**Product**
A slim digital micro servo that steers 1/28 scale radio-controlled cars.

**Who and why**
- Racers buy it from our online shop as an upgrade.
- Returns in this class are mostly drives that die in a crash, leads pulled loose, and sensors upset when a horn is fitted.

**Performance at 6 V**
- Stall torque 91 mN m; steady load 0.3 kg on a 10 mm horn (30 mN m).
- 60 degrees in 0.034 s, unloaded.
- At least 55 degrees of travel each way from neutral.
- No more than 1 A from the receiver, stalled.

**Must fit**
- Chassis slot 19.8 mm long and 8.2 mm high, open at one side, in a plate up to 3 mm thick. The 8.2 mm also limits the servo's thickness.
- Two 2 mm mounting holes, 24 mm apart.
- Standard horn: 20-tooth spline, 3.75 mm across, M1.6 screw.
- Receiver: three-pin ZH plug, 1.5 mm pitch, 4.8 to 6 V, pulse with neutral at 1,500 microseconds.

**Limits**
- 30 mm along the shaft, spline included.
- 8 g with lead.

**Use and abuse**
- Indoor tracks: dust and carpet fibre, no water.
- Survives steering jammed against a barrier for 10 s.
- Takes 30 N along the shaft, in or out, without loading the position sensor.
- A 10 N pull on the lead must not reach the solder joints.

**Business**
- 10,000 a year.
- Factory cost up to US$18, for a shop price near US$45.

**Maker**
- A small precision metal shop.
- Its finest gear hob is module 0.3.
- Its small-hole tools stop at an M1.6 tap and a 2 mm reamer.

---

**What the car asks of the drive**

At stall, 91 mN m on a 10 mm horn is 9.1 N; the steady load is 3 N. Sixty degrees in 0.034 s is 294 rpm. A 6 × 10 mm coreless motor gives 0.85 mN m at stall and 49,500 rpm unloaded, and draws 0.85 A, so the drive needs about 168 to 1.

**Decisions**

1. **The motor stands beside the output, parallel to it.** Its 6 mm can fits the 8.2 mm slot with walls to spare. Laid along the case it would leave more depth, but the first mesh would turn a right angle, with a bevel to adjust at this tiny size. Standing, it lets every gear be a plain spur. The gears lie above a deck; motor and sensor hang below it.

2. **Five meshes, folded onto shared axes.** The 8.2 mm slot takes an 8 mm case, and 0.5 mm walls in it leave room for wheels of about 6.9 mm. With 12-tooth pinions, four meshes reach only (44/12)³ × 32/12 = 131 to 1. Five give 168.4. Their centre distances add up to 20.75 mm, longer than the slot, so gears 2 and 4 share one pin and gear 3 runs on the output's own stem. Motor to output is then 12.05 mm.

3. **Moulded steel gears.** At module 0.3 the largest wheel has 21 teeth, and five meshes give (21/12)⁵ = 16 to 1, so the shop's hobs are out. Metal injection moulding gives module 0.15, and 0.2 on the last mesh, with wheel, pinion and bore in one piece. Six moulds are shared by 60,000 gears a year.

4. **The last mesh sets the steel.** The output wheel's pitch radius is 3.0 mm, so stall puts 91 / 3.0 = 30 N on a 1.8 mm face. Contact stress is an estimated 1,400 MPa at stall and 800 MPa at the steady load. That calls for case-hardened 16MnCr5. The same 30 N, 1.5 mm below the upper seat of the 1 mm main pin, bends it to about 350 MPa, which a hardened 100Cr6 pin carries, as it yields above 1,500 MPa.

5. **One ball bearing and one bush.** With horn and tooth loads in their worst directions, the upper bearing sees about 35 N and the lower about 14 N. A 4 × 7 × 2 mm ball bearing takes the upper place. A second one below would eat into the cost aim for the smaller load, so a phosphor bronze bush goes there.

6. **Pushes and pulls bypass the sensor.** A push on the spline runs through gear 3's hub and the bush's flange into the deck: 30 N on the hub's 1.15 mm² end is 26 MPa. A pull runs through the ball bearing to a lip in the top cover. The output floats 0.1 mm along its axis; the sensor's rotor lies 0.2 mm below each face of its body and can follow.

7. **A potentiometer on the output itself.** It reads the horn's angle after all the gear play. A magnetic encoder would not wear, but costs more. The stem's flat enters a hollow rotor that grips it without backlash.

8. **Stops on a separate steel plate.** The controller holds commands within 65 degrees each way. A lug on the output gear meets shoulders at 80, which leaves 15 degrees to brake in and stays inside the sensor's 100. Shoulders cut in the cover would block the bearing's way in, so they are the ends of a 0.4 mm plate fitted after it.

9. **A milled aluminium case in three parts.** Moulded plastic would be cheaper, but the tip clearance of the fine teeth is only 0.05 mm, and a 0.5 mm plastic wall would give more under load and hold the motor's heat in. Thin walls in 6061 also serve the 8 g limit.

10. **M1 thread-forming screws in the corners.** A 1.7 mm hole for the smallest screw the shop can tap would leave under 0.1 mm of metal beside the room. M1 screws in 1.15 mm holes leave 0.3 mm, and less only at the covers' chamfered rims. They form 2.1 mm of thread in the top cover.

11. **A jam is handled in the controller.** Stall puts 5.1 W into the motor. If the sensor stands still under drive for 0.3 s, current drops to 0.28 A: 0.28² × 7.1 ohm = 0.6 W.

12. **The lead is held by the wall.** It is bonded into a rubber grommet whose flanges straddle the end wall, so a pull ends there. The lead leaves below the mounting plate.

**Making**

- Case parts: milled from bar. In deck and top cover, all seats of the train are cut in one clamping and held within a 0.02 mm zone.
- Gears: moulded and sintered. Bores and pin seats lie below the 2 mm reamer, so they are broached. Gears 1 to 4 are then hardened and their bores gauged to ±0.025 mm; 0.04 mm of nominal play absorbs that.
- Output gear: tapped, hardened below the thread, then journal and stem ground in one holding.
- Motor pinion: left soft, as its teeth carry 1 N.
- Bush turned, stop plate stamped, grommet moulded, insulating films die cut.
- Bought: motor, potentiometer, ball bearing, pins, screws and the crimped lead. The board is made and populated in panels.

**Assembly and service**

1. Press pins and bush into the deck; push a sizing pin through the bush, because pressing closes its bore.
2. Bond the pinion to the motor, and the motor into the middle case from below.
3. Grease and stack gears 1 to 4, then pass the output's stem through gear 3 and the bush.
4. Put the bearing into the top cover and bond the stop plate under it.
5. Lower the cover. The journal finds the bearing first, then the spigots find the rim, then the pins their seats.
6. Push the wired potentiometer over the stem and bond it.
7. Solder three sensor wires, two motor leads and the three-wire lead with the board beside the case. The slack folds into the bay.
8. Fit films, board and grommet in the bottom cover, close it, and drive four screws from below with thread locker.
9. Calibrate neutral and end points.

With the horn off and the screws out, both covers come off; board and gears can then be reached.

**Check against the brief**

- Stall torque: to be tested. 0.85 mN m × 168.4 × 65% = 93 mN m, only 2% over without the fuse asked for below, and the efficiency is assumed.
- Steady load: to be tested with it; 30 mN m is a third of stall.
- Speed: missed. 49,500 / 168.4 gives 0.034 s for 60 degrees, without starting time or friction, and these can only add to it. A faster motor with no less stall torque is needed before release; its current grows in step with its speed, so 1 A allows about 17% more (1 / 0.85), and whether that covers friction and starting has to be tested.
- Travel: met, 65 degrees each way against 55.
- Current: to be tested with the faster motor. The present one draws 0.85 A, plus a few milliamps for the board.
- Slot: met, 19.6 × 8.0 mm in 19.8 × 8.2 mm, with 7.0 mm between grommet and ears for the 3 mm plate. Holes (2 mm, 24 mm apart), spline (20 teeth, 3.75 mm), thread (M1.6) and plug (three-pin ZH, 1.5 mm pitch): met. Pulse and running on 4.8 to 6 V: to be tested, as they rest on the controller's board and program.
- Length along the shaft: met, 25.9 mm of the 30 mm allowed, from screw heads to spline tip.
- Mass: to be tested. The pieces add up to about 7 g and the wires to about 0.4 g. That makes 7.4 g and leaves 0.6 g for the board's parts, solder, glue and grease, so samples must be weighed.
- Dust: to be tested. Seams and shaft have no seals and the bearing is open.
- Jam for 10 s, 30 N on the shaft, 10 N on the lead: to be tested.
- Volume: the moulds and dies suit 10,000 a year; milling time is not worked out.
- Cost: not costed. Milling, moulds and bought parts must be priced against the US$18 before release. The potentiometer, single ball bearing and moulded gears serve it.

Weak spots I accept: about 1.8 degrees of estimated free play at the output; and a contact ratio that may fall to about 1.1 on the last two meshes at the ends of the tolerances.

Two I don't accept. First, there is no clutch to spare the teeth in a crash, a main cause of returns. The shock on the last mesh must be worked out; if its teeth can't take it, the drive needs a clutch, or the buyer must be asked to fit a servo saver.

Second, there is no fuse behind the controller's jam limit, so a failed controller could leave 5.1 W in a jammed motor and make the case hot enough to burn. Before release the board needs a fuse in its supply that carries racing current but opens on a lasting stall; its rating has to be tested. The 2% of spare torque covers only 0.14 ohm (2% of 7.1), part or all of which the lead and the motor's bridge use up, and so small a fuse usually has more, so the faster motor must make up the loss. The model still has the present motor and no fuse.

design.py (build123d, millimetres) builds the pieces and their assembly, and ends with product, the parts list, where each made piece names the folder of its shop programs. Its other words: bodies: what moves as one, the first standing still; joins: how the copies of a body hold; joints: a tree, each at 0 in the pose drawn; stops: copies that meet at the end of a range; couples: gears, screws, belts and cables; cables: drawn only; order: each copy with the way it comes from, and how far; show: about six seconds of the product at work; yearly: how many are made in a year; spec: the ratings, loads, sizes and flows of such a product; drives: what moves each axis; tools: tool points with their payload; tolerances: datums, sizes and fits that matter, by piece.

FILE: design.py
"""Slim digital micro steering servo: aluminium case, coreless motor, five steel spur stages, potentiometer feedback.

Pieces are drawn in the servo's frame: X from the output axis toward the motor, Y across the case,
Z along the shaft from the deepest face of the base."""
import math
from collections import namedtuple

from build123d import *


# Case
LENGTH, WIDTH, HEIGHT = 19.6, 8, 18
CORNER = 0.5
AXIS_FROM_END = 4
LOW_SEAM, DECK = 5.1, 13.2
SEAM_BREAK = 0.1
WALL = 0.5
NEAR_END, FAR_END = -AXIS_FROM_END, LENGTH - AXIS_FROM_END
MIDDLE = (NEAR_END + FAR_END) / 2
ROOM_R = WIDTH / 2 - WALL
SPIGOT_HIGH, TONGUE_HIGH, SPIGOT_PLAY = 1.4, 0.5, 0.03  # the spigots enter the top cover before the pins do
LEAD_IN, MOUTH, LONG_LEAD_IN = 0.1, 0.2, 0.3  # on small seats, on the covers' rims, and on what finds its seat blind

# Case screws, M1 x 15
SCREW_D, SCREW_PITCH, SCREW_LONG = 1, 0.25, 15
HEAD_D, HEAD_HIGH, HEAD_ROUND = 1.8, 0.8, 0.55
CROSS_LONG, CROSS_WIDE, CROSS_DEEP = 1.1, 0.25, 0.45  # driver recess
SCREW_INSET = 0.9
SCREW_CLEAR = 1.15
SCREW_PILOT, PILOT_DEEP = 0.9, 3.7  # thread-forming screws in plain pilots (60% thread) in place of tapped holes
PILOT_RELIEF_D = 1.05  # the screws on the base's step reach further; relieved, they too form only 2.1 of thread
RELIEF_D, RELIEF_DEEP = 2.3, 0.3

# Gear train, from the motor to the output
MAIN_X, FIRST_X, MOTOR_X = 4.35, 8.3, 12.05
Stage = namedtuple("Stage", "module pinion wheel centres bottom face")
STAGES = [
    Stage(0.15, 12, 38, MOTOR_X - FIRST_X, 13.35, 0.5),
    Stage(0.15, 12, 40, FIRST_X - MAIN_X, 14.05, 0.6),
    Stage(0.15, 15, 43, MAIN_X, 14.9, 0.7),
    Stage(0.15, 17, 41, MAIN_X, 15.85, 1.1),
    Stage(0.2, 13, 30, MAIN_X, 17.2, 1.8),
]
RATIO = math.prod(s.wheel / s.pinion for s in STAGES)
PRESSURE_ANGLE, ADDENDUM, DEDENDUM, THINNING = 20, 1, 1.35, 0.01
SHIFT = 0.25  # of the pinions: no undercut, and tips about 0.4 module wide for hardening
END_PLAY, THRUST_HIGH = 0.05, 0.15
BORE_PLAY, BORE_BAND = 0.04, 0.025  # the gears' bores are too small to grind, so their play takes up the band that hardening leaves each way
HUB_WALL, BORE_CHAMFER, WEB, RIM = 0.28, 0.06, 0.5, 0.4
STOCK = 0.02  # left a side on a moulded blank for broaching and grinding
MAIN_PIN_D, MAIN_PIN_LONG = 1, 9
FIRST_PIN_D, FIRST_PIN_LONG = 0.8, 7
PIN_FOOT, PIN_CHAMFER = DECK - 1.9, 0.15
PINS = [(MAIN_X, MAIN_PIN_D, MAIN_PIN_LONG), (FIRST_X, FIRST_PIN_D, FIRST_PIN_LONG)]
PRESS_GRIP, SLIP_PLAY, PILOT_PLAY = 0.01, 0.01, 0.02  # on diameter
SEAT_POSITION = 0.02  # the zone, on diameter, that holds the axis of each seat of the train
PIN_MOUTH, DRILL_POINT = 0.3, 118  # a seat's mouth is that much wider than its pin
DECK_DRILL_UNDER, COVER_DRILL_UNDER, CHIP_ROOM = 0.1, 0.05, 0.25
PINION_LONG = 1

# Top cover
EDGE_CHAMFER, LOBE_EDGE, FOOT_ROUND = 0.4, 0.3, 0.2
RUN_OUT, RUN_OUT_R = 2.3, 1.5  # the edge chamfer ends in a cone each side of the boss
BOSS_R, BOSS_TOP = 3.95, 21.9
LOBE_X, LOBE_R, LOBE_TOP, LOBE_BLEND = 4.2, 2.35, 20.6, 2.5
NUB_R, NUB_TOP, NUB_BLEND = 1.15, 21.3, 2.5
TAIL_X, TAIL_R, TAIL_TOP, TAIL_BLEND = 8.25, 1, 19, 4
EAR_SPAN, EAR_WIDE, EAR_THICK, EAR_CORNER, EAR_BLEND = 27.7, 5.8, 1, 2, 0.8
EAR_TOP, EAR_EDGE = DECK + EAR_THICK, 0.15
MOUNT_PITCH, MOUNT_D = 24, 2  # steering servo mount of a 1/28 scale chassis
SHAFT_HOLE = 4.3
CEILING = HEIGHT - WALL
GEAR_BORE, PINION_ROOM_R, ROOM_BLEND = 7.1, 1.7, 0.3  # the bore also leads the bearing to its seat
LEDGE, END_FLOAT = 19.5, 0.1  # the float lies over the pins' ends
RING_RELIEF_D = 6.2  # the lip bears on the bearing's outer ring only

# Output bearing, MR74
BEARING_BORE, BEARING_D, BEARING_WIDE, RING_WALL = 4, 7, 2, 0.4
BEARING_SEAT, LIP = BEARING_D + SLIP_PLAY, LEDGE + BEARING_WIDE
JOURNAL_D = BEARING_BORE - 0.005  # g5: the bearing stays in the cover, and slides on and off with it

# Lower bush
BUSH_BORE, BUSH_PLAY, BUSH_SEAT, BUSH_GRIP, BUSH_LONG = 1.5, 0.015, 2.5, 0.03, 1.3
BUSH_FLANGE_D, BUSH_TOP = 3.4, DECK + 0.65
CUP_D, CUP_MOUTH, CUP_ANGLE, CUP_FLOOR = 2.2, 2.6, 120, BUSH_TOP - 0.3

# Output gear
SPLINE_TEETH, SPLINE_D, SPLINE_ROOT_D = 20, 3.75, 3.25  # 20-tooth micro servo horn spline
SPLINE_LAND, SPLINE_GAP, SPLINE_CHAMFER = 0.16, 0.14, 0.35
JOURNAL_TOP, SHAFT_TOP = 22.3, 25.4
HORN_THREAD, HORN_MOUTH, HORN_REACH = 1.6, 1.9, 10
HORN_DRILL, HORN_TAP_DEEP, HORN_DRILL_DEEP = 1.25, 4, 5  # depths
SHOULDER_D, FOOT_D = 4.7, 2.1
STEM_D, STEM_FLAT, STEM_END = BUSH_BORE - BUSH_PLAY, 0.5, 9.8
LUG_R, LUG_ANGLE = 3.3, 30
TRAVEL, RUN_ON = 65, 15  # the controller's limit from neutral, and the room to brake between it and each stop

# Stop plate
PLATE_THICK, PLATE_INNER_R, PLATE_PLAY = 0.4, 2.5, 0.03
PLATE_HOLE = MAIN_PIN_D + PIN_MOUTH

# Motor
MOTOR_D, MOTOR_LONG, MOTOR_SHAFT_D, MOTOR_FLAT, MOTOR_PLAY = 6, 10, 0.8, 0.25, 0.05
NOSE_D, NOSE_HIGH, CAN_ROUND, CAP_D, CAP_HIGH = 2.5, 0.5, 0.4, 5.2, 0.8
TERMINAL_D, TERMINAL_OUT, TERMINAL_PITCH = 0.5, 2.85, 1.3
MOTOR_FRONT = DECK - 0.6
MOTOR_SEAT, NOSE_SEAT = MOTOR_D + 0.1, NOSE_D + PILOT_PLAY  # the nose sets the first mesh; the can is bonded in the gap

# Potentiometer
POT_D, POT_THICK, POT_FLAT, POT_CORNER, POT_PLAY = 6, 2.2, 2.5, 1.1, 0.05
ROTOR_D, ROTOR_SUNK, ROTOR_RELIEF_D, ROTOR_LAND, ROTOR_GRIP = 2.4, 0.2, 1.7, 0.9, 0.03
POT_TAG_X, POT_TAG_PITCH, POT_TAG_D, POT_TAG_LONG = -1.8, 1.3, 0.6, 0.6
POT_FACE = DECK - BUSH_LONG - END_FLOAT

# Middle case
DECK_UNDER = DECK - 2.6
HOLLOW_FROM, HOLLOW_TO, HOLLOW_Y, HOLLOW_WIDE = 2.9, 8, 2.3, 2.2  # the deck is thick only in a rib under the pins
BAY_END, BAY_CORNER = MOTOR_X - MOTOR_SEAT / 2 - WALL, 1.6
NEAR_SPIGOT_TO, FAR_SPIGOT_FROM, TONGUE_TO, SPIGOT_CORNER = -1.9, 13.5, 12.6, 0.4

# Bottom cover
STEP, RAMP_FOOT, RAMP_ANGLE, RAMP_BLEND = 1, 5.6, 30, 2
RAMP_HEAD = RAMP_FOOT - STEP / math.tan(math.radians(RAMP_ANGLE))
WELL_FROM, WELL_TO, BOARD_RIM = MIDDLE, 14.4, 0.3
NOTCH_WIDE, NOTCH_FLOOR = 3.8, 1.9

# Board, film and grommet
FILM_THICK, FILM_PLAY = 0.1, 0.1
BOARD_THICK, BOARD_R, BOARD_FROM = 0.8, 3.4, -2.1
BOARD_Z = STEP + WALL + FILM_THICK
BOARD_TOP = BOARD_Z + BOARD_THICK
LEAD_PAD_X, POT_HOLE_X, POT_HOLE_D, MOTOR_PAD_X, MOTOR_PAD_Y = -0.9, 7.9, 0.4, 9.1, 2.2
FLANGE_WIDE, FLANGE_TO, FLANGE_LAP, GROMMET_PROUD = 5, -2.2, 0.6, 0.8
TOE_LONG, TOE_WIDE, TOE_HIGH = 0.8, 1, 2
GROMMET_SQUEEZE, LEAD_GRIP = 0.5, 0.2

# Lead and inner wires
WIRE_D, FINE_WIRE_D = 0.9, 0.5
WIRE_Z = BOARD_TOP + WIRE_D / 2
LOOP_R, LOOP_FLOOR, LOOP_ROOF = 1.8, 4.1, 9.1  # the inner wires' slack lies folded in the bay
COIL_R = 3
COIL_CENTRES = [(-0.9, 11.3, 4.2), (-1.1, 14.8, 3.7), (-1.7, 19.8, 4.5), (-2.3, 24.6, 3.9), (-2.6, 29, 3.7)]  # after each whole turn

# Plug: three ways at 1.5 mm pitch, mates with a JST ZH header
PLUG_PITCH, PLUG_LONG, PLUG_WIDE, PLUG_THICK = 1.5, 5.2, 4.6, 2.6
RIB_LONG, RIB_OUT, RIB_THICK, GRIP_LONG, GRIP_OUT = 3, 0.7, 0.9, 2.2, 0.8
WINDOW_LONG, WINDOW_WIDE, WINDOW_DEEP, WINDOW_FROM_TIP = 1, 0.8, 0.5, 1.2
CAVITY, CAVITY_DEEP, PIN_HOLE = 1.1, 2, 0.6
PLUG_AT, PLUG_HEADING, PLUG_RISE = (-7, 31, 2.9), 140, 26

STANDING = (Align.CENTER, Align.CENTER, Align.MIN)
HANGING = (Align.CENTER, Align.CENTER, Align.MAX)
SCREWS = [(x, side * (WIDTH / 2 - SCREW_INSET)) for x in (NEAR_END + SCREW_INSET, FAR_END - SCREW_INSET) for side in (-1, 1)]
STEP_SCREWS = [(x, y) for x, y in SCREWS if x < RAMP_HEAD]
MOUNTS = [(MIDDLE + side * MOUNT_PITCH / 2, 0) for side in (-1, 1)]
TERMINALS = [side * TERMINAL_PITCH / 2 for side in (-1, 1)]
POT_TAGS = [k * POT_TAG_PITCH for k in (-1, 0, 1)]


def level(z):
    return Plane.XY.offset(z)


def polar(radius, degrees):
    return radius * math.cos(math.radians(degrees)), radius * math.sin(math.radians(degrees))


def head_seat(x):
    """Height of the relief that a case screw's head bears on."""
    return RELIEF_DEEP + (STEP if x < RAMP_HEAD else 0)


def wheel_top(stage):
    return stage.bottom + stage.face


def wheel_shift(stage):
    """The profile shift that makes up the stage's centre distance."""
    return stage.centres / stage.module - (stage.pinion + stage.wheel) / 2 - SHIFT


def running_bore(shaft_d):
    """The size of a gear's bore on that shaft, in whole hundredths."""
    return round(shaft_d + BORE_PLAY, 2)


# Outlines

def case_outline(grow=0):
    with BuildSketch() as outline:
        with Locations((MIDDLE, 0)):
            RectangleRounded(LENGTH + 2 * grow, WIDTH + 2 * grow, CORNER + grow)
    return outline.sketch


def ear_outline():
    """The case with both ears, blended into its corners."""
    with BuildSketch() as outline:
        add(case_outline(EAR_BLEND))
        with Locations((MIDDLE, 0)):
            RectangleRounded(EAR_SPAN + 2 * EAR_BLEND, EAR_WIDE + 2 * EAR_BLEND, EAR_CORNER + EAR_BLEND)
        offset(amount=-EAR_BLEND)
    return outline.sketch


def room_outline(grow=0, start=NEAR_END, end=FAR_END, corner=0):
    """The round-ended room inside the case, or its part between two x, with the cut corners rounded."""
    with BuildSketch() as outline:
        with Locations((MIDDLE, 0)):
            SlotOverall(LENGTH - 2 * WALL + 2 * grow, 2 * (ROOM_R + grow))
        with Locations((start, 0)):
            Rectangle(end - start, WIDTH, align=(Align.MIN, Align.CENTER), mode=Mode.INTERSECT)
        if corner:
            fillet([v for v in outline.vertices() if min(abs(v.X - start), abs(v.X - end)) < 1e-6], corner)
    return outline.sketch


def lobed_outline(rounds, blends, grow=0):
    """Rounds (x, radius) in a row along X, each joined to the next by a hollow blend on both sides."""
    touches = []
    for (x0, r0), (x1, r1), blend in zip(rounds, rounds[1:], blends):
        a, b, apart = r0 + blend, r1 + blend, x1 - x0
        along = (a * a - b * b + apart * apart) / (2 * apart)
        out = math.sqrt(a * a - along * along)
        touches.append((Vector(x0, 0) + Vector(along, out) * ((r0 + grow) / a), Vector(x1, 0) + Vector(along - apart, out) * ((r1 + grow) / b)))
    with BuildSketch() as outline:
        with BuildLine():
            for side in (1, -1):
                ends = [[(p.X, side * p.Y) for p in pair] for pair in touches]
                for (leave, meet), blend in zip(ends, blends):
                    RadiusArc(leave, meet, -side * (blend - grow))
                for (_, meet), (leave, _), (_, radius) in zip(ends, ends[1:], rounds[1:]):
                    RadiusArc(meet, leave, side * (radius + grow))
            for end, (x, radius), way in ((touches[0][0], rounds[0], -1), (touches[-1][1], rounds[-1], 1)):
                ThreePointArc(end, (x + way * (radius + grow), 0), (end.X, -end.Y))
        make_face()
    return outline.sketch


BOSS, LOBE, NUB, TAIL = (0, BOSS_R), (LOBE_X, LOBE_R), (LOBE_X, NUB_R), (TAIL_X, TAIL_R)
TAIL_TIER = ([BOSS, LOBE, TAIL], [LOBE_BLEND, TAIL_BLEND])
LOBE_TIER = ([BOSS, LOBE], [LOBE_BLEND])
NUB_TIER = ([BOSS, NUB], [NUB_BLEND])
GEAR_ROOM = ([(0, GEAR_BORE / 2), (MAIN_X, PINION_ROOM_R)], [ROOM_BLEND])


def pot_outline(grow=0):
    with BuildSketch() as outline:
        Circle(POT_D / 2 + grow)
        with Locations((POT_FLAT + grow, 0)):
            Rectangle(POT_D, POT_D, align=(Align.MIN, Align.CENTER), mode=Mode.SUBTRACT)
        fillet(outline.vertices().group_by(Axis.X)[-1], POT_CORNER + grow)
    return outline.sketch


def flatted_outline(d, flat, grow=0):
    """A shaft with a flat toward +X."""
    with BuildSketch() as outline:
        Circle(d / 2 + grow)
        with Locations((flat + grow, 0)):
            Rectangle(d, 2 * d, align=(Align.MIN, Align.CENTER), mode=Mode.SUBTRACT)
    return outline.sketch


def gear_outline(module, teeth, shift):
    """Involute teeth with round roots; the first stands on +X."""
    pressure = math.radians(PRESSURE_ANGLE)
    pitch_r = module * teeth / 2
    base_r, tip_r, root_r = pitch_r * math.cos(pressure), pitch_r + module * (ADDENDUM + shift), pitch_r - module * (DEDENDUM - shift)
    foot_r = root_r + module / 4
    flank_r = max(base_r, foot_r)
    thickness = module * (math.pi / 2 + 2 * shift * math.tan(pressure)) - THINNING

    def half(radius):
        roll = math.acos(min(base_r / radius, 1))
        return math.degrees(thickness / (2 * pitch_r) + math.tan(pressure) - pressure - math.tan(roll) + roll)

    flank, step = (flank_r, (flank_r + tip_r) / 2, tip_r), 360 / teeth
    with BuildSketch() as outline:
        with BuildLine():
            for at in (k * step for k in range(teeth)):
                for side in (-1, 1):
                    ThreePointArc(*[polar(r, at + side * half(r)) for r in flank])
                    if flank_r > foot_r:
                        Line(*[polar(r, at + side * half(r)) for r in (foot_r, flank_r)])
                Line(polar(tip_r, at - half(tip_r)), polar(tip_r, at + half(tip_r)))
                ThreePointArc(polar(foot_r, at + half(foot_r)), polar(root_r, at + step / 2), polar(foot_r, at + step - half(foot_r)))
        make_face()
    return outline.sketch


def spline_outline():
    step = 360 / SPLINE_TEETH
    tip, root = math.degrees(SPLINE_LAND / SPLINE_D), step / 2 - math.degrees(SPLINE_GAP / SPLINE_ROOT_D)
    tooth = [(SPLINE_ROOT_D / 2, -root), (SPLINE_D / 2, -tip), (SPLINE_D / 2, tip), (SPLINE_ROOT_D / 2, root)]
    with BuildSketch() as outline:
        Polygon(*[polar(r, k * step + a) for k in range(SPLINE_TEETH) for r, a in tooth], align=None)
    return outline.sketch


def sector_outline(radius, half_angle):
    """A sector that opens toward -X."""
    with BuildSketch() as outline:
        with BuildLine():
            arc = CenterArc((0, 0), radius, 180 - half_angle, 2 * half_angle)
            Polyline(arc @ 1, (0, 0), arc @ 0)
        make_face()
    return outline.sketch


def stop_plate_outline():
    with BuildSketch() as outline:
        add(lobed_outline(*GEAR_ROOM, grow=-PLATE_PLAY))
        Circle(PLATE_INNER_R, mode=Mode.SUBTRACT)
        add(sector_outline(GEAR_BORE, TRAVEL + RUN_ON + LUG_ANGLE / 2), mode=Mode.SUBTRACT)
        fillet(outline.vertices().filter_by(lambda v: v.X < PLATE_INNER_R / 2), PLATE_THICK / 2)
    return outline.sketch


# Case

def tier(outline, bottom, top, edge, size):
    """A block of that outline whose top edge is chamfered or rounded."""
    with BuildPart() as block:
        extrude(level(bottom) * outline, top - bottom, dir=(0, 0, 1))
        edge(block.edges().group_by(Axis.Z)[-1], size)
    return block.part


def lobes_foot():
    """The lowest tier of the lobes, with the small round that blends it into the cover's top."""
    with BuildPart() as foot:
        with Locations((MIDDLE, 0, HEIGHT)):
            Box(2 * LENGTH, 2 * WIDTH, WALL, align=HANGING)
        add(tier(lobed_outline(*TAIL_TIER), HEIGHT, TAIL_TOP, fillet, LOBE_EDGE))
        fillet(foot.faces().filter_by(Plane.XY).sort_by(Axis.Z)[1].inner_wires()[0].edges(), FOOT_ROUND)
        extrude(level(HEIGHT) * case_outline(-EDGE_CHAMFER), TAIL_TOP, mode=Mode.INTERSECT)
    return foot.part


def chamfer_run_out():
    """The length of edge that stays square where the boss meets it."""
    with BuildPart() as land:
        with Locations((WIDTH / 2, 0, HEIGHT - EDGE_CHAMFER)):
            Box(EDGE_CHAMFER, 2 * RUN_OUT, EDGE_CHAMFER, align=(Align.MAX, Align.CENTER, Align.MIN))
            with Locations(*[(RUN_OUT_R, side * RUN_OUT) for side in (-1, 1)]):
                Cone(RUN_OUT_R, RUN_OUT_R + EDGE_CHAMFER, EDGE_CHAMFER, align=STANDING, mode=Mode.SUBTRACT)
    return land.part


def ear_root():
    """The small round that blends an ear into the end of the cover."""
    with BuildPart() as root:
        with BuildSketch(Plane.XZ):
            with Locations((FAR_END, EAR_TOP)):
                Rectangle(FOOT_ROUND, FOOT_ROUND, align=(Align.MIN, Align.MIN))
                Circle(FOOT_ROUND, align=(Align.MIN, Align.MIN), mode=Mode.SUBTRACT)
        extrude(amount=EAR_WIDE / 2 + FOOT_ROUND, both=True)
    return root.part


def ear_edges():
    """What the chamfer round the ears' tips takes away."""
    with BuildSketch() as outline:
        with Locations((MIDDLE, 0)):
            RectangleRounded(EAR_SPAN + 2 * EAR_EDGE, EAR_WIDE + 2 * EAR_EDGE, EAR_CORNER + EAR_EDGE)
    with BuildPart() as waste:
        with Locations(*[(MIDDLE + side * EAR_SPAN / 2, 0, EAR_TOP) for side in (-1, 1)]):
            Box(2 * EAR_CORNER, WIDTH, 2 * EAR_EDGE, align=HANGING)
        add(tier(outline.sketch, DECK, EAR_TOP, chamfer, 2 * EAR_EDGE), mode=Mode.SUBTRACT)
    return waste.part


def rim_lead_in(seam, inward):
    """What the chamfer at the mouth of a cover's room takes away; inward is 1 if the room lies above the seam, -1 if below."""
    with BuildPart() as mouth:
        loft([level(seam) * room_outline(MOUTH), level(seam + inward * MOUTH) * room_outline()], ruled=True)
    return mouth.part


def make_top_cover():
    with BuildPart() as cover:
        add(tier(case_outline(), DECK, HEIGHT, chamfer, EDGE_CHAMFER))
        for angle in (90, 180, 270):
            add(chamfer_run_out(), rotation=(0, 0, angle))
        # Ears, with their holes and broken edges
        extrude(level(DECK) * ear_outline(), EAR_THICK)
        add(ear_edges(), mode=Mode.SUBTRACT)
        with Locations(*[(x, y, EAR_TOP) for x, y in MOUNTS]):
            CounterSinkHole(MOUNT_D / 2, MOUNT_D / 2 + LEAD_IN, EAR_THICK, 90)
        with Locations((0, 0), Pos(2 * MIDDLE, 0) * Rot(0, 0, 180)):
            add(ear_root())
        # Boss over the output gear; lobe and nub over the main pin, tail over the first pin
        add(lobes_foot())
        add(tier(lobed_outline(*LOBE_TIER), HEIGHT, LOBE_TOP, chamfer, LOBE_EDGE))
        add(tier(lobed_outline(*NUB_TIER), HEIGHT, NUB_TOP, fillet, LOBE_EDGE))
        with Locations((0, 0, CEILING)):
            Cylinder(BOSS_R, BOSS_TOP - CEILING, align=STANDING)
        chamfer(cover.edges().group_by(Axis.Z)[-1], LOBE_EDGE)
        # Gear chamber
        extrude(level(DECK) * room_outline(), CEILING - DECK, mode=Mode.SUBTRACT)
        extrude(level(DECK) * lobed_outline(*GEAR_ROOM), LEDGE - DECK, dir=(0, 0, 1), mode=Mode.SUBTRACT)
        add(rim_lead_in(DECK, 1), mode=Mode.SUBTRACT)
        # Bearing seat, its relief, the shaft's hole and the two pin seats
        for x, d, top in (
            (0, BEARING_SEAT, LIP),
            (0, RING_RELIEF_D, LIP + END_PLAY),
            (0, SHAFT_HOLE, BOSS_TOP),
            *[(x, d + PILOT_PLAY, PIN_FOOT + length + END_FLOAT) for x, d, length in PINS],
            *[(x, d - COVER_DRILL_UNDER, PIN_FOOT + length + END_FLOAT + CHIP_ROOM) for x, d, length in PINS],
        ):
            with Locations((x, 0, DECK)):
                Cylinder(d / 2, top - DECK, align=STANDING, mode=Mode.SUBTRACT)
        for (x, d, _), mouth in zip(PINS, (LEDGE, CEILING)):
            with Locations(Pos(x, 0, mouth) * Rot(180, 0, 0)):
                CounterSinkHole(d / 2, (d + PIN_MOUTH) / 2, END_FLOAT + CHIP_ROOM, DRILL_POINT)
        with Locations(*[(x, y, DECK) for x, y in SCREWS]):
            Cylinder(SCREW_PILOT / 2, PILOT_DEEP, align=STANDING, mode=Mode.SUBTRACT)
        with Locations(*[(x, y, DECK) for x, y in STEP_SCREWS]):
            Cylinder(PILOT_RELIEF_D / 2, STEP, align=STANDING, mode=Mode.SUBTRACT)
    return cover.part


SPIGOTS = [dict(grow=GEAR_BORE / 2 - ROOM_R, end=NEAR_SPIGOT_TO), dict(start=FAR_SPIGOT_FROM)]
TONGUE = dict(start=BAY_END, end=TONGUE_TO)


def spigot_outline(grow=0, **span):
    return room_outline(grow - SPIGOT_PLAY, corner=SPIGOT_CORNER, **span)


def hollow_outline(side):
    with BuildSketch() as outline:
        with Locations(((HOLLOW_FROM + HOLLOW_TO) / 2, side * HOLLOW_Y)):
            SlotOverall(HOLLOW_TO - HOLLOW_FROM, HOLLOW_WIDE)
    return outline.sketch


def make_middle_case():
    with BuildPart() as case:
        extrude(level(LOW_SEAM) * case_outline(), DECK - LOW_SEAM)
        chamfer(case.edges().filter_by(Plane.XY), SEAM_BREAK)
        # Two spigots locate the top cover, and a tongue the bottom cover
        for span in SPIGOTS:
            extrude(level(DECK) * spigot_outline(**span), SPIGOT_HIGH)
        chamfer(case.edges().group_by(Axis.Z)[-1], LONG_LEAD_IN)
        extrude(level(LOW_SEAM) * spigot_outline(**TONGUE), -TONGUE_HIGH)
        chamfer(case.edges().group_by(Axis.Z)[0], LEAD_IN)
        # Electronics bay, and the potentiometer's keyed pocket under the deck
        extrude(level(LOW_SEAM) * room_outline(end=BAY_END, corner=BAY_CORNER), DECK_UNDER - LOW_SEAM, mode=Mode.SUBTRACT)
        extrude(level(DECK_UNDER) * pot_outline(POT_PLAY), POT_FACE - DECK_UNDER, mode=Mode.SUBTRACT)
        for side in (-1, 1):
            extrude(level(DECK_UNDER) * hollow_outline(side), MOTOR_FRONT - DECK_UNDER, mode=Mode.SUBTRACT)
        # Bush seat, motor seat, pin seats and screw holes
        with Locations((0, 0, DECK)):
            CounterSinkHole(BUSH_SEAT / 2, BUSH_SEAT / 2 + LEAD_IN, DECK - POT_FACE, 90)
        with Locations((MOTOR_X, 0)):
            Cylinder(MOTOR_SEAT / 2, MOTOR_FRONT, align=STANDING, mode=Mode.SUBTRACT)
            Cylinder(NOSE_SEAT / 2, HEIGHT, align=STANDING, mode=Mode.SUBTRACT)
        for x, d, _ in PINS:
            with Locations((x, 0, DECK)):
                CounterSinkHole((d - PRESS_GRIP) / 2, d / 2 + LEAD_IN, DECK - PIN_FOOT, 90)
                Hole((d - DECK_DRILL_UNDER) / 2, DECK - PIN_FOOT + CHIP_ROOM)
        with Locations(*SCREWS):
            Hole(SCREW_CLEAR / 2)
    return case.part


def step_outline():
    """What the step takes off the base, seen from the side."""
    with BuildSketch() as outline:
        Polygon((NEAR_END, -WALL), (MOTOR_X, -WALL), (MOTOR_X, 0), (RAMP_FOOT, 0), (RAMP_HEAD, STEP), (NEAR_END, STEP), align=None)
        fillet(outline.vertices().filter_by(lambda v: NEAR_END < v.X < MOTOR_X), RAMP_BLEND)
    return outline.sketch


def well_outline(grow=0):
    return room_outline(grow - BOARD_RIM, WELL_FROM - grow, WELL_TO + grow, BAY_CORNER)


def floor_outline():
    return room_outline(-BOARD_RIM, end=WELL_TO, corner=BAY_CORNER)


def make_bottom_cover():
    with BuildPart() as cover:
        extrude(case_outline(), LOW_SEAM)
        # The base is shallower under the output end
        extrude(Plane.XZ * step_outline(), WIDTH, both=True, mode=Mode.SUBTRACT)
        # The board's room: its edge lies on a rim at the sides and the far end and its near half on the film, with its parts in the well
        extrude(level(BOARD_Z) * room_outline(), LOW_SEAM, mode=Mode.SUBTRACT)
        extrude(level(STEP + WALL) * floor_outline(), LOW_SEAM, mode=Mode.SUBTRACT)
        extrude(level(WALL) * well_outline(), LOW_SEAM, mode=Mode.SUBTRACT)
        add(rim_lead_in(LOW_SEAM, -1), mode=Mode.SUBTRACT)
        # The lead's notch
        with Locations((NEAR_END, 0, NOTCH_FLOOR)):
            Box(AXIS_FROM_END, NOTCH_WIDE, LOW_SEAM, align=STANDING, mode=Mode.SUBTRACT)
        with Locations(*[(x, y, head_seat(x)) for x, y in SCREWS]):
            Cylinder(RELIEF_D / 2, STEP, align=HANGING, mode=Mode.SUBTRACT)
        with Locations(*SCREWS):
            Hole(SCREW_CLEAR / 2)
    return cover.part


def make_case_screw():
    with BuildPart() as screw:
        Cylinder(HEAD_D / 2, HEAD_HIGH, align=STANDING)
        fillet(screw.edges().group_by(Axis.Z)[-1], HEAD_ROUND)
        with BuildSketch(level(HEAD_HIGH)):
            Rectangle(CROSS_LONG, CROSS_WIDE)
            Rectangle(CROSS_WIDE, CROSS_LONG)
        extrude(amount=-CROSS_DEEP, mode=Mode.SUBTRACT)
        Cylinder(SCREW_D / 2, SCREW_LONG, align=HANGING)
        chamfer(screw.edges().group_by(Axis.Z)[0], SCREW_PITCH * 0.6)
    return screw.part



def gear_bore(d, foot, top, stock):
    """A running bore with a lead-in at each end."""
    mouth, bore = d / 2 + BORE_CHAMFER, d / 2 - stock
    with BuildPart() as core:
        with BuildSketch(Plane.XZ):
            Polygon((0, foot), (mouth, foot), (bore, foot + mouth - bore), (bore, top - mouth + bore), (mouth, top), (0, top), align=None)
        revolve(axis=Axis.Z)
    return core.part


def compound_gear(number, shaft_d, foot, top, blank):
    """The wheel of one stage with the pinion of the next, on a hub that runs from foot to top."""
    driven, driving = STAGES[number - 1], STAGES[number]
    hub_r = shaft_d / 2 + HUB_WALL
    stock = STOCK if blank else 0
    pinion_top = wheel_top(driving) + END_PLAY
    if pinion_top > top - END_PLAY:  # the pinion's end is the thrust face
        pinion_top += stock
    top += stock
    with BuildPart() as gear:
        extrude(level(driven.bottom) * gear_outline(driven.module, driven.wheel, wheel_shift(driven)), driven.face, dir=(0, 0, 1))
        if driven.face > WEB + 2 * THRUST_HIGH:  # wide wheels are cored to an even web
            with BuildSketch(level(driven.bottom)):
                Circle(driven.module * (driven.wheel / 2 - DEDENDUM + wheel_shift(driven)) - RIM)
                Circle(hub_r + RIM, mode=Mode.SUBTRACT)
            extrude(amount=driven.face - WEB, mode=Mode.SUBTRACT)
        pinion = level(wheel_top(driven)) * gear_outline(driving.module, driving.pinion, SHIFT)
        extrude(pinion, pinion_top - wheel_top(driven), dir=(0, 0, 1))
        with Locations((0, 0, foot)):
            Cylinder(hub_r, top - foot, align=STANDING)
        add(gear_bore(running_bore(shaft_d), foot, top, stock), mode=Mode.SUBTRACT)
    return gear.part


def make_gear_1(blank=False):
    return compound_gear(1, FIRST_PIN_D, DECK + END_PLAY, CEILING - END_PLAY, blank)


def make_gear_2(blank=False):
    return compound_gear(2, MAIN_PIN_D, DECK + END_PLAY, wheel_top(STAGES[2]) + END_PLAY, blank)


def make_gear_3(blank=False):
    """It runs on the output gear's stem, and its hub hands a push on the spline down to the bush."""
    return compound_gear(3, STEM_D, CUP_FLOOR + END_PLAY, wheel_top(STAGES[3]) + END_PLAY, blank)


def make_gear_4(blank=False):
    return compound_gear(4, MAIN_PIN_D, STAGES[3].bottom - THRUST_HIGH, wheel_top(STAGES[4]) + END_PLAY, blank)


def make_motor_pinion(blank=False):
    """It slips on the flat of the motor's shaft, down to the step, and is bonded there: the rotor bears no press."""
    with BuildPart() as pinion:
        extrude(level(DECK + END_PLAY) * gear_outline(STAGES[0].module, STAGES[0].pinion, SHIFT), PINION_LONG, dir=(0, 0, 1))
        extrude(flatted_outline(MOTOR_SHAFT_D, MOTOR_FLAT, -STOCK if blank else PILOT_PLAY / 2), HEIGHT, mode=Mode.SUBTRACT)
    return pinion.part


def make_output_gear(blank=False):
    """One piece from the spline to the stem: it runs in the ball bearing above the wheel and in the bush below gear 3."""
    stage = STAGES[4]
    stock = STOCK if blank else 0
    with BuildPart() as gear:
        # Spline, with its chamfered tip
        extrude(level(JOURNAL_TOP) * spline_outline(), SHAFT_TOP - JOURNAL_TOP)
        with BuildSketch(Plane.XZ):
            tip_r = SPLINE_D / 2 - SPLINE_CHAMFER
            Polygon((tip_r, SHAFT_TOP), (tip_r + 1, SHAFT_TOP - 1), (tip_r + 1, SHAFT_TOP), align=None)
        revolve(axis=Axis.Z, mode=Mode.SUBTRACT)
        # Journal, bearing shoulder and wheel
        for d, top in ((JOURNAL_D + 2 * stock, JOURNAL_TOP), (SHOULDER_D, LEDGE)):
            with Locations((0, 0, stage.bottom)):
                Cylinder(d / 2, top - stage.bottom, align=STANDING)
        chamfer(gear.faces().filter_by(Plane.XY).filter_by(lambda f: abs(f.center().Z - JOURNAL_TOP) < 1e-6)[0].outer_wire().edges(), LEAD_IN)
        extrude(level(stage.bottom) * gear_outline(stage.module, stage.wheel, wheel_shift(stage)), stage.face, dir=(0, 0, 1))
        # Stop lug, rooted among teeth that never mesh
        extrude(level(stage.bottom) * sector_outline(LUG_R, LUG_ANGLE / 2), LEDGE - END_FLOAT - stage.bottom)
        # Thrust foot, and the stem whose flat turns the potentiometer
        with Locations((0, 0, stage.bottom)):
            Cylinder(FOOT_D / 2, THRUST_HIGH, align=HANGING)
            Cylinder(STEM_D / 2 + stock, stage.bottom - STEM_END, align=HANGING)
        chamfer(gear.edges().group_by(Axis.Z)[0], LONG_LEAD_IN)
        with Locations((STEM_FLAT, 0, POT_FACE)):
            Box(STEM_D, 2 * STEM_D, POT_FACE, align=(Align.MIN, Align.CENTER, Align.MAX), mode=Mode.SUBTRACT)
        if not blank:
            with Locations((0, 0, SHAFT_TOP)):
                CounterSinkHole(HORN_THREAD / 2, HORN_MOUTH / 2, HORN_TAP_DEEP, 90)
                Hole(HORN_DRILL / 2, HORN_DRILL_DEEP)
    return gear.part


def make_lower_bush():
    """The output's second bearing; its flange takes inward thrust to the deck, and its cup holds gear 3 until the stem comes through"""
    with BuildPart() as bush:
        with Locations((0, 0, DECK)):
            Cylinder(BUSH_FLANGE_D / 2, BUSH_TOP - DECK, align=STANDING)
            Cylinder((BUSH_SEAT + BUSH_GRIP) / 2, BUSH_LONG, align=HANGING)
        chamfer(bush.edges().group_by(Axis.Z)[0], LEAD_IN)
        with Locations((0, 0, BUSH_TOP)):
            CounterSinkHole(BUSH_BORE / 2, CUP_MOUTH / 2, BUSH_TOP, CUP_ANGLE)
            Hole(CUP_D / 2, BUSH_TOP - CUP_FLOOR)
    return bush.part


def make_stop_plate():
    """The shoulders that the output gear's lug meets. It goes into the cover after the bearing, which it traps; its tab keys it"""
    with BuildPart() as plate:
        extrude(stop_plate_outline(), PLATE_THICK, dir=(0, 0, 1))
        with Locations((MAIN_X, 0)):
            Hole(PLATE_HOLE / 2)
    return plate.part


def gear_pin(d, length):
    with BuildPart() as pin:
        Cylinder(d / 2, length, align=STANDING)
        chamfer(pin.edges().filter_by(GeomType.CIRCLE), PIN_CHAMFER)
    return pin.part


def make_main_pin():
    return gear_pin(MAIN_PIN_D, MAIN_PIN_LONG)


def make_first_pin():
    return gear_pin(FIRST_PIN_D, FIRST_PIN_LONG)


def make_bearing_outer_ring():
    with BuildPart() as ring:
        Cylinder(BEARING_D / 2, BEARING_WIDE, align=STANDING)
        chamfer(ring.edges().filter_by(GeomType.CIRCLE), LEAD_IN)
        Hole(BEARING_BORE / 2 + RING_WALL + END_PLAY)
        with Locations((0, 0, 0), (0, 0, BEARING_WIDE)):
            Cylinder(BEARING_D / 2 - RING_WALL, 4 * LEAD_IN, mode=Mode.SUBTRACT)
    return ring.part


def make_bearing_inner_ring():
    with BuildPart() as ring:
        Cylinder(BEARING_BORE / 2 + RING_WALL, BEARING_WIDE, align=STANDING)
        Hole(BEARING_BORE / 2)
        chamfer(ring.edges().filter_by(GeomType.CIRCLE).sort_by(SortBy.RADIUS)[:2], LEAD_IN)
    return ring.part


# Motor, sensor and electronics

def make_motor():
    """Front face on z = 0; its two leads leave the side of the end cap, toward -X."""
    with BuildPart() as can:
        Cylinder(MOTOR_D / 2, MOTOR_LONG - CAP_HIGH, align=HANGING)
        fillet(can.edges().group_by(Axis.Z)[-1], CAN_ROUND)
        Cylinder(CAP_D / 2, MOTOR_LONG, align=HANGING)
        Cylinder(NOSE_D / 2, NOSE_HIGH, align=STANDING)
        chamfer(can.edges().group_by(Axis.Z)[-1], LEAD_IN)
        with BuildSketch(Plane.YZ):
            with Locations(*[(y, CAP_HIGH / 2 - MOTOR_LONG) for y in TERMINALS]):
                Circle(TERMINAL_D / 2)
        extrude(amount=-TERMINAL_OUT)
        Hole((MOTOR_SHAFT_D + MOTOR_PLAY) / 2, MOTOR_LONG - 1)
    return can.part


def make_motor_shaft():
    step = DECK + END_PLAY - MOTOR_FRONT
    with BuildPart() as shaft:
        with Locations((0, 0, step)):
            Cylinder(MOTOR_SHAFT_D / 2, MOTOR_LONG - 2 + step, align=HANGING)
        extrude(level(step) * flatted_outline(MOTOR_SHAFT_D, MOTOR_FLAT), PINION_LONG)
        chamfer(shaft.edges().group_by(Axis.Z)[-1], LEAD_IN)
    return shaft.part


def make_potentiometer():
    """Mounting face on z = 0, three solder tags below."""
    with BuildPart() as pot:
        extrude(pot_outline(), -POT_THICK)
        chamfer(pot.edges().group_by(Axis.Z)[-1], LONG_LEAD_IN)
        with Locations(*[(POT_TAG_X, y, -POT_THICK) for y in POT_TAGS]):
            Cylinder(POT_TAG_D / 2, POT_TAG_LONG, align=HANGING)
        Hole((ROTOR_D + POT_PLAY) / 2)
    return pot.part


def make_potentiometer_rotor():
    """A short land in its open acetal bore grips the stem's flat without backlash, and slides on it at about 12 N; no step bears on it."""
    with BuildPart() as rotor:
        with Locations((0, 0, -ROTOR_SUNK)):
            Cylinder(ROTOR_D / 2, POT_THICK - 2 * ROTOR_SUNK, align=HANGING)
        extrude(flatted_outline(STEM_D, STEM_FLAT, -ROTOR_GRIP / 2), -POT_THICK, mode=Mode.SUBTRACT)
        with Locations((0, 0, -ROTOR_SUNK - ROTOR_LAND)):
            Cylinder(ROTOR_RELIEF_D / 2, POT_THICK, align=HANGING, mode=Mode.SUBTRACT)
        chamfer(rotor.faces().sort_by(Axis.Z)[-1].inner_wires()[0].edges(), LEAD_IN)
    return rotor.part


def board_outline():
    return room_outline(BOARD_R - ROOM_R, BOARD_FROM, corner=WALL)


def film_outline():
    """Lines the floor of the well; a second one, turned round, lines the shallow floor and holds the board on its adhesive."""
    return well_outline(-FILM_PLAY)


def make_control_board():
    with BuildPart() as board:
        extrude(board_outline(), BOARD_THICK)
        with Locations(*[(POT_HOLE_X, y) for y in POT_TAGS]):
            Hole(POT_HOLE_D / 2)
    return board.part


def make_insulating_film():
    with BuildPart() as film:
        extrude(film_outline(), FILM_THICK)
    return film.part


def make_grommet():
    """As moulded: its flanges straddle the wall, the middle case squeezes its neck into the notch, and the lead is bonded in its tight slot."""
    neck_top = LOW_SEAM + GROMMET_SQUEEZE
    with BuildPart() as grommet:
        with Locations((NEAR_END, 0, NOTCH_FLOOR)):
            Box(FLANGE_TO - NEAR_END, NOTCH_WIDE, neck_top - NOTCH_FLOOR, align=(Align.MIN, Align.CENTER, Align.MIN))
        with BuildSketch(Plane.YZ.offset(NEAR_END)):
            with Locations((0, (NOTCH_FLOOR + neck_top) / 2)):
                RectangleRounded(FLANGE_WIDE, neck_top - NOTCH_FLOOR + 2 * FLANGE_LAP, CORNER)
        extrude(amount=-GROMMET_PROUD)
        with BuildSketch(level(BOARD_Z)):
            add(room_outline(end=FLANGE_TO))
            Rectangle(WIDTH, FLANGE_WIDE, mode=Mode.INTERSECT)
        extrude(amount=neck_top + FLANGE_LAP - BOARD_Z)
        # Two toes hold the board's end down beside the lead's pads
        with Locations(*[(FLANGE_TO, side * (FLANGE_WIDE - TOE_WIDE) / 2, BOARD_TOP) for side in (-1, 1)]):
            Box(TOE_LONG, TOE_WIDE, TOE_HIGH, align=(Align.MIN, Align.CENTER, Align.MIN))
        with BuildSketch(Plane.YZ):
            with Locations((0, WIRE_Z)):
                SlotOverall(3 * WIRE_D - LEAD_GRIP, WIRE_D - LEAD_GRIP)
        extrude(amount=-WIDTH, mode=Mode.SUBTRACT)
    return grommet.part


def make_plug():
    """The wires enter at x = 0, the header's pins at the other end."""
    ways = [k * PLUG_PITCH for k in (-1, 0, 1)]
    from_rear = (Align.MIN, Align.CENTER, Align.CENTER)
    with BuildPart() as plug:
        Box(PLUG_LONG, PLUG_WIDE, PLUG_THICK, align=from_rear)
        chamfer(plug.faces().sort_by(Axis.X)[-1].edges(), 2 * LEAD_IN)
        Box(RIB_LONG, PLUG_WIDE + 2 * RIB_OUT, RIB_THICK, align=from_rear)
        with Locations((0, 0, -(PLUG_THICK + GRIP_OUT) / 2)):
            Box(GRIP_LONG, PLUG_WIDE, GRIP_OUT, align=from_rear)
        with Locations(*[(PLUG_LONG - WINDOW_FROM_TIP, y, PLUG_THICK / 2) for y in ways]):
            Box(WINDOW_LONG, WINDOW_WIDE, WINDOW_DEEP, align=HANGING, mode=Mode.SUBTRACT)
        for x, side in ((0, CAVITY), (PLUG_LONG - CAVITY_DEEP, PIN_HOLE)):
            with Locations(*[(x, y, 0) for y in ways]):
                Box(CAVITY_DEEP, side, side, align=from_rear, mode=Mode.SUBTRACT)
    return plug.part


# Placing

LYING = Location(Plane((0, 0, WIDTH / 2), x_dir=(0, -1, 0), z_dir=(-1, 0, 0)))
PLUG_PLACE = Pos(PLUG_AT) * Rot(0, 0, PLUG_HEADING) * Rot(0, -PLUG_RISE, 0)
SHAFTWARD, BASEWARD = [-1, 0, 0], [1, 0, 0]


def spot(x, y, z):
    return list((LYING * Pos(x, y, z)).position)


def way(x, y, z):
    return [-z, -x, y]


def meshed(stage, wheel_turn, toward):
    """The turn of a stage's pinion, which stands in the direction toward from its wheel, that lays a tooth in a gap."""
    return toward + 180 + (180 + (toward - wheel_turn) * stage.wheel) / stage.pinion


TURN_4 = meshed(STAGES[4], 0, 0)
TURN_3 = meshed(STAGES[3], TURN_4, 180)
TURN_2 = meshed(STAGES[2], TURN_3, 0)
TURN_1 = meshed(STAGES[1], TURN_2, 0)
TURN_MOTOR = meshed(STAGES[0], TURN_1, 0)


def lead_wire(k):
    """Wire k (-1, 0, 1) of the lead: from its pad through the grommet, round the four loops and into the plug."""
    points = [[spot(x, k * WIRE_D, WIRE_Z), way(-1, 0, 0)] for x in (LEAD_PAD_X, NEAR_END - GROMMET_PROUD)]
    for eighth in range(3, 8 * (len(COIL_CENTRES) - 1) + 1):
        turn = min(eighth // 8, len(COIL_CENTRES) - 2)
        start, advance = Vector(COIL_CENTRES[turn]), Vector(COIL_CENTRES[turn + 1]) - Vector(COIL_CENTRES[turn])
        cos, sin = polar(COIL_R, 45 * eighth)
        at = start + advance * (eighth / 8 - turn) + Vector(-sin, -k * WIRE_D, -cos)
        points.append([list(at), list((advance / (2 * math.pi) + Vector(-cos, 0, sin)).normalized())])
    into = list(Plane(PLUG_PLACE).x_dir)
    points += [[list((PLUG_PLACE * Pos(x, k * PLUG_PITCH, 0)).position), into] for x in (0, CAVITY_DEEP)]
    return [["case", at, direction] for at, direction in points]


def folded(points):
    """An inner wire through points (x, y, z, heading); the heading is in degrees from +X toward +Z."""
    return [["case", spot(x, y, z), way(polar(1, heading)[0], 0, polar(1, heading)[1])] for x, y, z, heading in points]


def sensor_wire(y):
    """From its tag, down and up again in a loop, and under the deck to its hole in the board."""
    rising = POT_TAG_X + 2 * LOOP_R
    return folded([(POT_TAG_X, y, POT_FACE - POT_THICK - POT_TAG_LONG, -90), (POT_TAG_X, y, LOOP_FLOOR + LOOP_R, -90),
                   (POT_TAG_X + LOOP_R, y, LOOP_FLOOR, 0), (rising, y, LOOP_FLOOR + LOOP_R, 90), (rising, y, LOOP_ROOF - LOOP_R, 90),
                   (rising + LOOP_R, y, LOOP_ROOF, 0), (POT_HOLE_X - LOOP_R, y, LOOP_ROOF, 0), (POT_HOLE_X, y, LOOP_ROOF - LOOP_R, -90),
                   (POT_HOLE_X, y, BOARD_TOP, -90)])


def motor_wire(side):
    """From the end cap, between the sensor's wires, round a loop and back to its pad."""
    near, far, pad_z = side * TERMINAL_PITCH / 2, side * MOTOR_PAD_Y, BOARD_TOP + FINE_WIRE_D / 2
    falling = MOTOR_PAD_X - WALL - LOOP_R
    centre_x, centre_z = falling - LOOP_R, LOOP_FLOOR + LOOP_R
    return folded([(MOTOR_X - TERMINAL_OUT, near, MOTOR_FRONT - MOTOR_LONG + CAP_HIGH / 2, 180), (centre_x + 1, near, LOOP_FLOOR, 180),
                   (centre_x, near, LOOP_FLOOR, 180), (centre_x - LOOP_R, (near + far) / 2, centre_z, 90), (centre_x, far, centre_z + LOOP_R, 0),
                   (falling, far, centre_z, -90), (falling, far, pad_z + LOOP_R, -90), (falling + LOOP_R, far, pad_z, 0), (MOTOR_PAD_X, far, pad_z, 0)])

if __name__ == "__main__":
    case_screw, film = make_case_screw(), make_insulating_film()
    assembly = Compound(children=[
        LYING * make_middle_case(),  # Middle case-1
        LYING * make_top_cover(),  # Top cover-1
        LYING * make_bottom_cover(),  # Bottom cover-1
        *[LYING * Pos(x, y, head_seat(x)) * Rot(180, 0, 0) * case_screw for x, y in SCREWS],  # Case screw
        LYING * Pos(MOTOR_X, 0, MOTOR_FRONT) * make_motor(),  # Motor-1
        LYING * Pos(MOTOR_X, 0, MOTOR_FRONT) * Rot(0, 0, TURN_MOTOR) * make_motor_shaft(),  # Motor shaft-1
        LYING * Pos(MOTOR_X, 0) * Rot(0, 0, TURN_MOTOR) * make_motor_pinion(),  # Motor pinion-1
        LYING * Pos(FIRST_X, 0, PIN_FOOT) * make_first_pin(),  # First pin-1
        LYING * Pos(MAIN_X, 0, PIN_FOOT) * make_main_pin(),  # Main pin-1
        LYING * make_lower_bush(),  # Lower bush-1
        LYING * Pos(FIRST_X, 0) * Rot(0, 0, TURN_1) * make_gear_1(),  # Gear 1-1
        LYING * Pos(MAIN_X, 0) * Rot(0, 0, TURN_2) * make_gear_2(),  # Gear 2-1
        LYING * Rot(0, 0, TURN_3) * make_gear_3(),  # Gear 3-1
        LYING * Pos(MAIN_X, 0) * Rot(0, 0, TURN_4) * make_gear_4(),  # Gear 4-1
        LYING * make_output_gear(),  # Output gear-1
        LYING * Pos(0, 0, LEDGE - PLATE_THICK) * make_stop_plate(),  # Stop plate-1
        LYING * Pos(0, 0, LEDGE) * make_bearing_outer_ring(),  # Bearing outer ring-1
        LYING * Pos(0, 0, LEDGE) * make_bearing_inner_ring(),  # Bearing inner ring-1
        LYING * Pos(0, 0, POT_FACE) * make_potentiometer(),  # Potentiometer-1
        LYING * Pos(0, 0, POT_FACE) * make_potentiometer_rotor(),  # Potentiometer rotor-1
        LYING * Pos(0, 0, BOARD_Z) * make_control_board(),  # Control board-1
        LYING * Pos(0, 0, WALL) * film,  # Insulating film-1
        LYING * Pos(2 * MIDDLE, 0, STEP + WALL) * Rot(0, 0, 180) * film,  # Insulating film-2
        LYING * make_grommet(),  # Grommet-1
        PLUG_PLACE * make_plug(),  # Plug-1
    ])

CASE_METAL, GEAR_STEEL = "aluminium 6061-T6", "case-hardening steel 16MnCr5"
MOTOR = "coreless motor 6 x 10 with two leads, flatted shaft 0.8, 6 V, 49500 rpm, stall 0.85 mN m at 0.85 A"
POTENTIOMETER = "servo potentiometer 6 mm, 5k linear, 200 deg, hollow rotor for a flatted shaft 1.5"
BEARING = "ball bearing MR74 open 4 x 7 x 2"
MOTOR_RPM = 49500
STALL_TORQUE, STEADY_TORQUE, SPEED = 0.091, 0.03, round(6 * MOTOR_RPM / RATIO)  # N m and degrees a second at 6 V
TRAIN = [("rotor", "Motor pinion-1", MOTOR_X), ("gear 1", "Gear 1-1", FIRST_X), ("gear 2", "Gear 2-1", MAIN_X),
         ("gear 3", "Gear 3-1", 0), ("gear 4", "Gear 4-1", MAIN_X), ("output", "Output gear-1", 0)]
DECK_SEATS = [*[(x, (PIN_FOOT + DECK) / 2, d - PRESS_GRIP) for x, d, _ in PINS],
              (0, DECK - BUSH_LONG / 2, BUSH_SEAT), (MOTOR_X, (MOTOR_FRONT + DECK) / 2, NOSE_SEAT)]
COVER_SEATS = [*[(x, PIN_FOOT + length - PIN_CHAMFER, d + PILOT_PLAY) for x, d, length in PINS], (0, (LEDGE + LIP) / 2, BEARING_SEAT)]

product = {
    "name": "Digital micro servo",
    "yearly": 10000,
    "pieces": {
        "Top cover": {"folder": "top_cover", "material": CASE_METAL, "finish": "#16161a anodised"},
        "Middle case": {"folder": "middle_case", "material": CASE_METAL, "finish": "#f4561a anodised"},
        "Bottom cover": {"folder": "bottom_cover", "material": CASE_METAL, "finish": "#16161a anodised"},
        "Motor pinion": {"folder": "motor_pinion", "material": GEAR_STEEL, "finish": "steel"},
        **{f"Gear {n}": {"folder": f"gear_{n}", "material": GEAR_STEEL, "finish": "steel"} for n in (1, 2, 3, 4)},
        "Output gear": {"folder": "output_gear", "material": GEAR_STEEL, "finish": "steel"},
        "Lower bush": {"folder": "lower_bush", "material": "phosphor bronze", "finish": "bronze"},
        "Stop plate": {"folder": "stop_plate", "material": "spring steel", "finish": "steel"},
        "Control board": {"folder": "control_board", "material": "FR4", "finish": "green"},
        "Insulating film": {"folder": "insulating_film", "material": "PET", "finish": "#c8861e plastic"},
        "Grommet": {"folder": "grommet", "material": "rubber NBR", "finish": "black rubber"},
        "Case screw": {"bought": "thread-forming screw M1 x 15, pan head 1.8, cross recess", "material": "steel", "finish": "nickel", "grams": 0.09,
                       "threads": [{"male": True, "d": SCREW_D, "pitch": -SCREW_PITCH, "from": [0, 0, 0], "to": [0, 0, -SCREW_LONG]}]},
        "First pin": {"bought": "hardened ground dowel pin 0.8 m6 x 7", "material": "bearing steel 100Cr6", "finish": "steel", "grams": 0.027},
        "Main pin": {"bought": "hardened ground dowel pin 1 m6 x 9", "material": "bearing steel 100Cr6", "finish": "steel", "grams": 0.055},
        "Bearing outer ring": {"bought": BEARING, "material": "bearing steel 100Cr6", "finish": "steel", "grams": 0.16},
        "Bearing inner ring": {"bought": BEARING, "material": "bearing steel 100Cr6", "finish": "steel", "grams": 0.07},
        "Motor": {"bought": MOTOR, "material": "steel, nickel plated", "finish": "nickel", "grams": 1.11},
        "Motor shaft": {"bought": MOTOR, "material": "stainless steel", "finish": "steel", "grams": 0.05},
        "Potentiometer": {"bought": POTENTIOMETER, "material": "PBT-GF30", "finish": "dark green plastic", "grams": 0.13},
        "Potentiometer rotor": {"bought": POTENTIOMETER, "material": "acetal (POM)", "finish": "white plastic", "grams": 0.01},
        "Plug": {"bought": "power and signal plug JST ZH, 3 pins, 1.5 mm pitch, 6 V 1 A, crimped on the lead", "material": "PA6", "finish": "white plastic", "grams": 0.09},
    },
    "bodies": {
        "case": ["Middle case-1"],
        "output": ["Output gear-1", "Bearing inner ring-1", "Potentiometer rotor-1"],
        **{f"gear {n}": [f"Gear {n}-1"] for n in (1, 2, 3, 4)},
        "rotor": ["Motor shaft-1", "Motor pinion-1"],
    },
    "joins": [
        ["Motor pinion-1", "Motor shaft-1", "glue"],
        ["Motor-1", "Middle case-1", "glue"],
        ["Potentiometer-1", "Middle case-1", "glue"],
        ["First pin-1", "Middle case-1", "press"],
        ["Main pin-1", "Middle case-1", "press"],
        ["Lower bush-1", "Middle case-1", "press"],
        ["Stop plate-1", "Top cover-1", "glue"],
        ["Potentiometer rotor-1", "Output gear-1", "press"],
        ["Control board-1", "Insulating film-2", "glue"],
        ["Insulating film-1", "Bottom cover-1", "glue"],
        ["Insulating film-2", "Bottom cover-1", "glue"],
    ],
    "joints": [
        {"name": "output", "type": "hinge", "on": "case", "moves": "output", "at": spot(0, 0, LEDGE), "axis": SHAFTWARD, "range": [-TRAVEL, TRAVEL]},
        # Gear 3 runs on the output gear's stem; its angle is counted from the case
        *[{"name": name, "type": "hinge", "on": "case", "moves": name, "at": spot(x, 0, stage.bottom), "axis": SHAFTWARD}
          for (name, _, x), stage in zip(TRAIN, STAGES)],
    ],
    "stops": [{"joint": "output", "at": end, "between": ["Output gear-1", "Stop plate-1"]} for end in (-TRAVEL - RUN_ON, TRAVEL + RUN_ON)],
    "couples": [{"follows": fast, "drive": slow, "ratio": -stage.wheel / stage.pinion, "between": [pinion, wheel]}
                for (fast, pinion, _), (slow, wheel, _), stage in zip(TRAIN, TRAIN[1:], STAGES)][::-1],
    # Greased: 0.85 mN m x 168.4 x 65% = 93 mN m at stall; 49500 rpm / 168.4 = 60 degrees in 0.034 s
    "drives": [{"joint": "output", "by": ["Motor-1", "Motor shaft-1"], "rated": STEADY_TORQUE, "peak": STALL_TORQUE, "speed": SPEED, "brake": False}],
    "tools": [{"on": "Output gear-1", "at": spot(HORN_REACH, 0, SHAFT_TOP), "payload_kg": 0.3}],  # at the end of a horn, which isn't fitted
    # Rails: 4.8 to 6 V, 0.85 A at stall, from the receiver by the plug and the lead (28 AWG) to J1; 3.3 V, 5 mA, from regulator U2.
    # Motor: the MOSFET H-bridge Q1 to Q4 (1.7 A) to J2, and by its red and blue leads (32 AWG); both low switches on brake it.
    # Stall: if the wiper stands still for 0.3 s (40 K in the winding), U1 limits the drive to a third (0.28 A, 0.6 W, the rated torque) until it moves.
    # Travel: U1 holds every command within 65 degrees of neutral, and lets the motor coast if the wiper's voltage jumps.
    # Potentiometer: 3.3 V, wiper and ground by three wires (34 AWG) to J3; the wiper goes to the converter of controller U1.
    # Command: the lead's third wire, by R1 to U1. There is no holding brake, fan or stop button: pulling the plug cuts the drive.
    "cables": [
        *[{"d": WIRE_D, "finish": "black plastic", "through": lead_wire(k)} for k in (-1, 0, 1)],
        *[{"d": FINE_WIRE_D, "finish": f"{colour} plastic", "through": sensor_wire(y)} for y, colour in zip(POT_TAGS, ("black", "white", "red"))],
        *[{"d": FINE_WIRE_D, "finish": f"{colour} plastic", "through": motor_wire(side)} for side, colour in ((1, "red"), (-1, "blue"))],
    ],
    "order": [
        {"put": ["Middle case-1"]},
        # Pressing closes the bush's bore, so it is sized last: a sizing pin is pushed through it, into the empty pocket below
        {"put": ["First pin-1", "Main pin-1", "Lower bush-1"], "from": SHAFTWARD, "travel": 10},
        {"group": "motor", "steps": [{"put": ["Motor-1", "Motor shaft-1"]}, {"put": ["Motor pinion-1"], "from": SHAFTWARD, "travel": 4}]},
        {"put": ["@motor"], "from": BASEWARD, "travel": 14},  # leads toward the bay
        # Pins, bush, stem, thrust faces and all teeth take a light PAO grease with PTFE (NLGI 1) as the gears go on; the lug stands at mid travel
        *[{"put": [name], "from": SHAFTWARD, "travel": 10} for name in ("Gear 1-1", "Gear 2-1", "Gear 3-1", "Gear 4-1", "Output gear-1")],
        {"group": "cover", "steps": [{"put": ["Top cover-1"]}, {"put": ["Bearing outer ring-1", "Bearing inner ring-1"], "from": BASEWARD, "travel": 10},
                                     {"put": ["Stop plate-1"], "from": BASEWARD, "travel": 10}]},
        # The journal finds the bearing 2.8 before the seam shuts, the spigots the rim at 1.4, and the pins their seats at 0.8
        {"put": ["@cover"], "from": SHAFTWARD, "travel": 15},
        # The potentiometer has its wires on; it is pushed over the stem into its pocket, and the stem centres it while the glue sets
        {"put": ["Potentiometer-1", "Potentiometer rotor-1"], "from": BASEWARD, "travel": 10},
        # All wires are soldered while the board lies beside the case; grommet and plug come with the lead
        {"group": "base", "steps": [{"put": ["Bottom cover-1"]}, {"put": ["Insulating film-1", "Insulating film-2"], "from": SHAFTWARD, "travel": 6},
                                    {"put": ["Control board-1"], "from": SHAFTWARD, "travel": 6}, {"put": ["Grommet-1"], "from": SHAFTWARD, "travel": 6}]},
        {"put": ["@base"], "from": BASEWARD, "travel": 8},
        {"put": ["Plug-1"], "from": [0, 1, 0], "travel": 10},
        {"put": [f"Case screw-{n}" for n in (1, 2, 3, 4)], "from": BASEWARD, "travel": 18},  # with thread locker
    ],
    "tolerances": {
        # In each case piece the seats of the train are cut in one clamping, and gauged from the seam and the two pin seats
        **{piece: {"datums": [[MIDDLE, ROOM_R + WALL / 2, DECK], *[[x, d / 2, z] for x, z, d in seats[:len(PINS)]]],
                   "features": [{"at": [x, 0, z], "d": d, "position": SEAT_POSITION} for x, z, d in seats]}
           for piece, seats in (("Middle case", DECK_SEATS), ("Top cover", COVER_SEATS))},
        # The gears' bores are gauged after hardening
        **{f"Gear {n}": {"features": [{"at": [0, 0, wheel_top(STAGES[n - 1])], "d": running_bore(d), "size": [-BORE_BAND, BORE_BAND]}]}
           for n, d in enumerate((FIRST_PIN_D, MAIN_PIN_D, STEM_D, MAIN_PIN_D), 1)},
    },
    "show": [{"move": {"output": angle}, "seconds": seconds} for angle, seconds in ((60, 1.2), (-60, 2), (20, 1.3), (-15, 0.8), (0, 0.7))],
    "spec": {"grams": 7.4, "volts": 6, "watts": 5.1, "loads": [{"joint": "output", "newton_metres": STALL_TORQUE}],  # both at stall
             "mates": [["Output gear-1", f"M{HORN_THREAD}"]]},
}
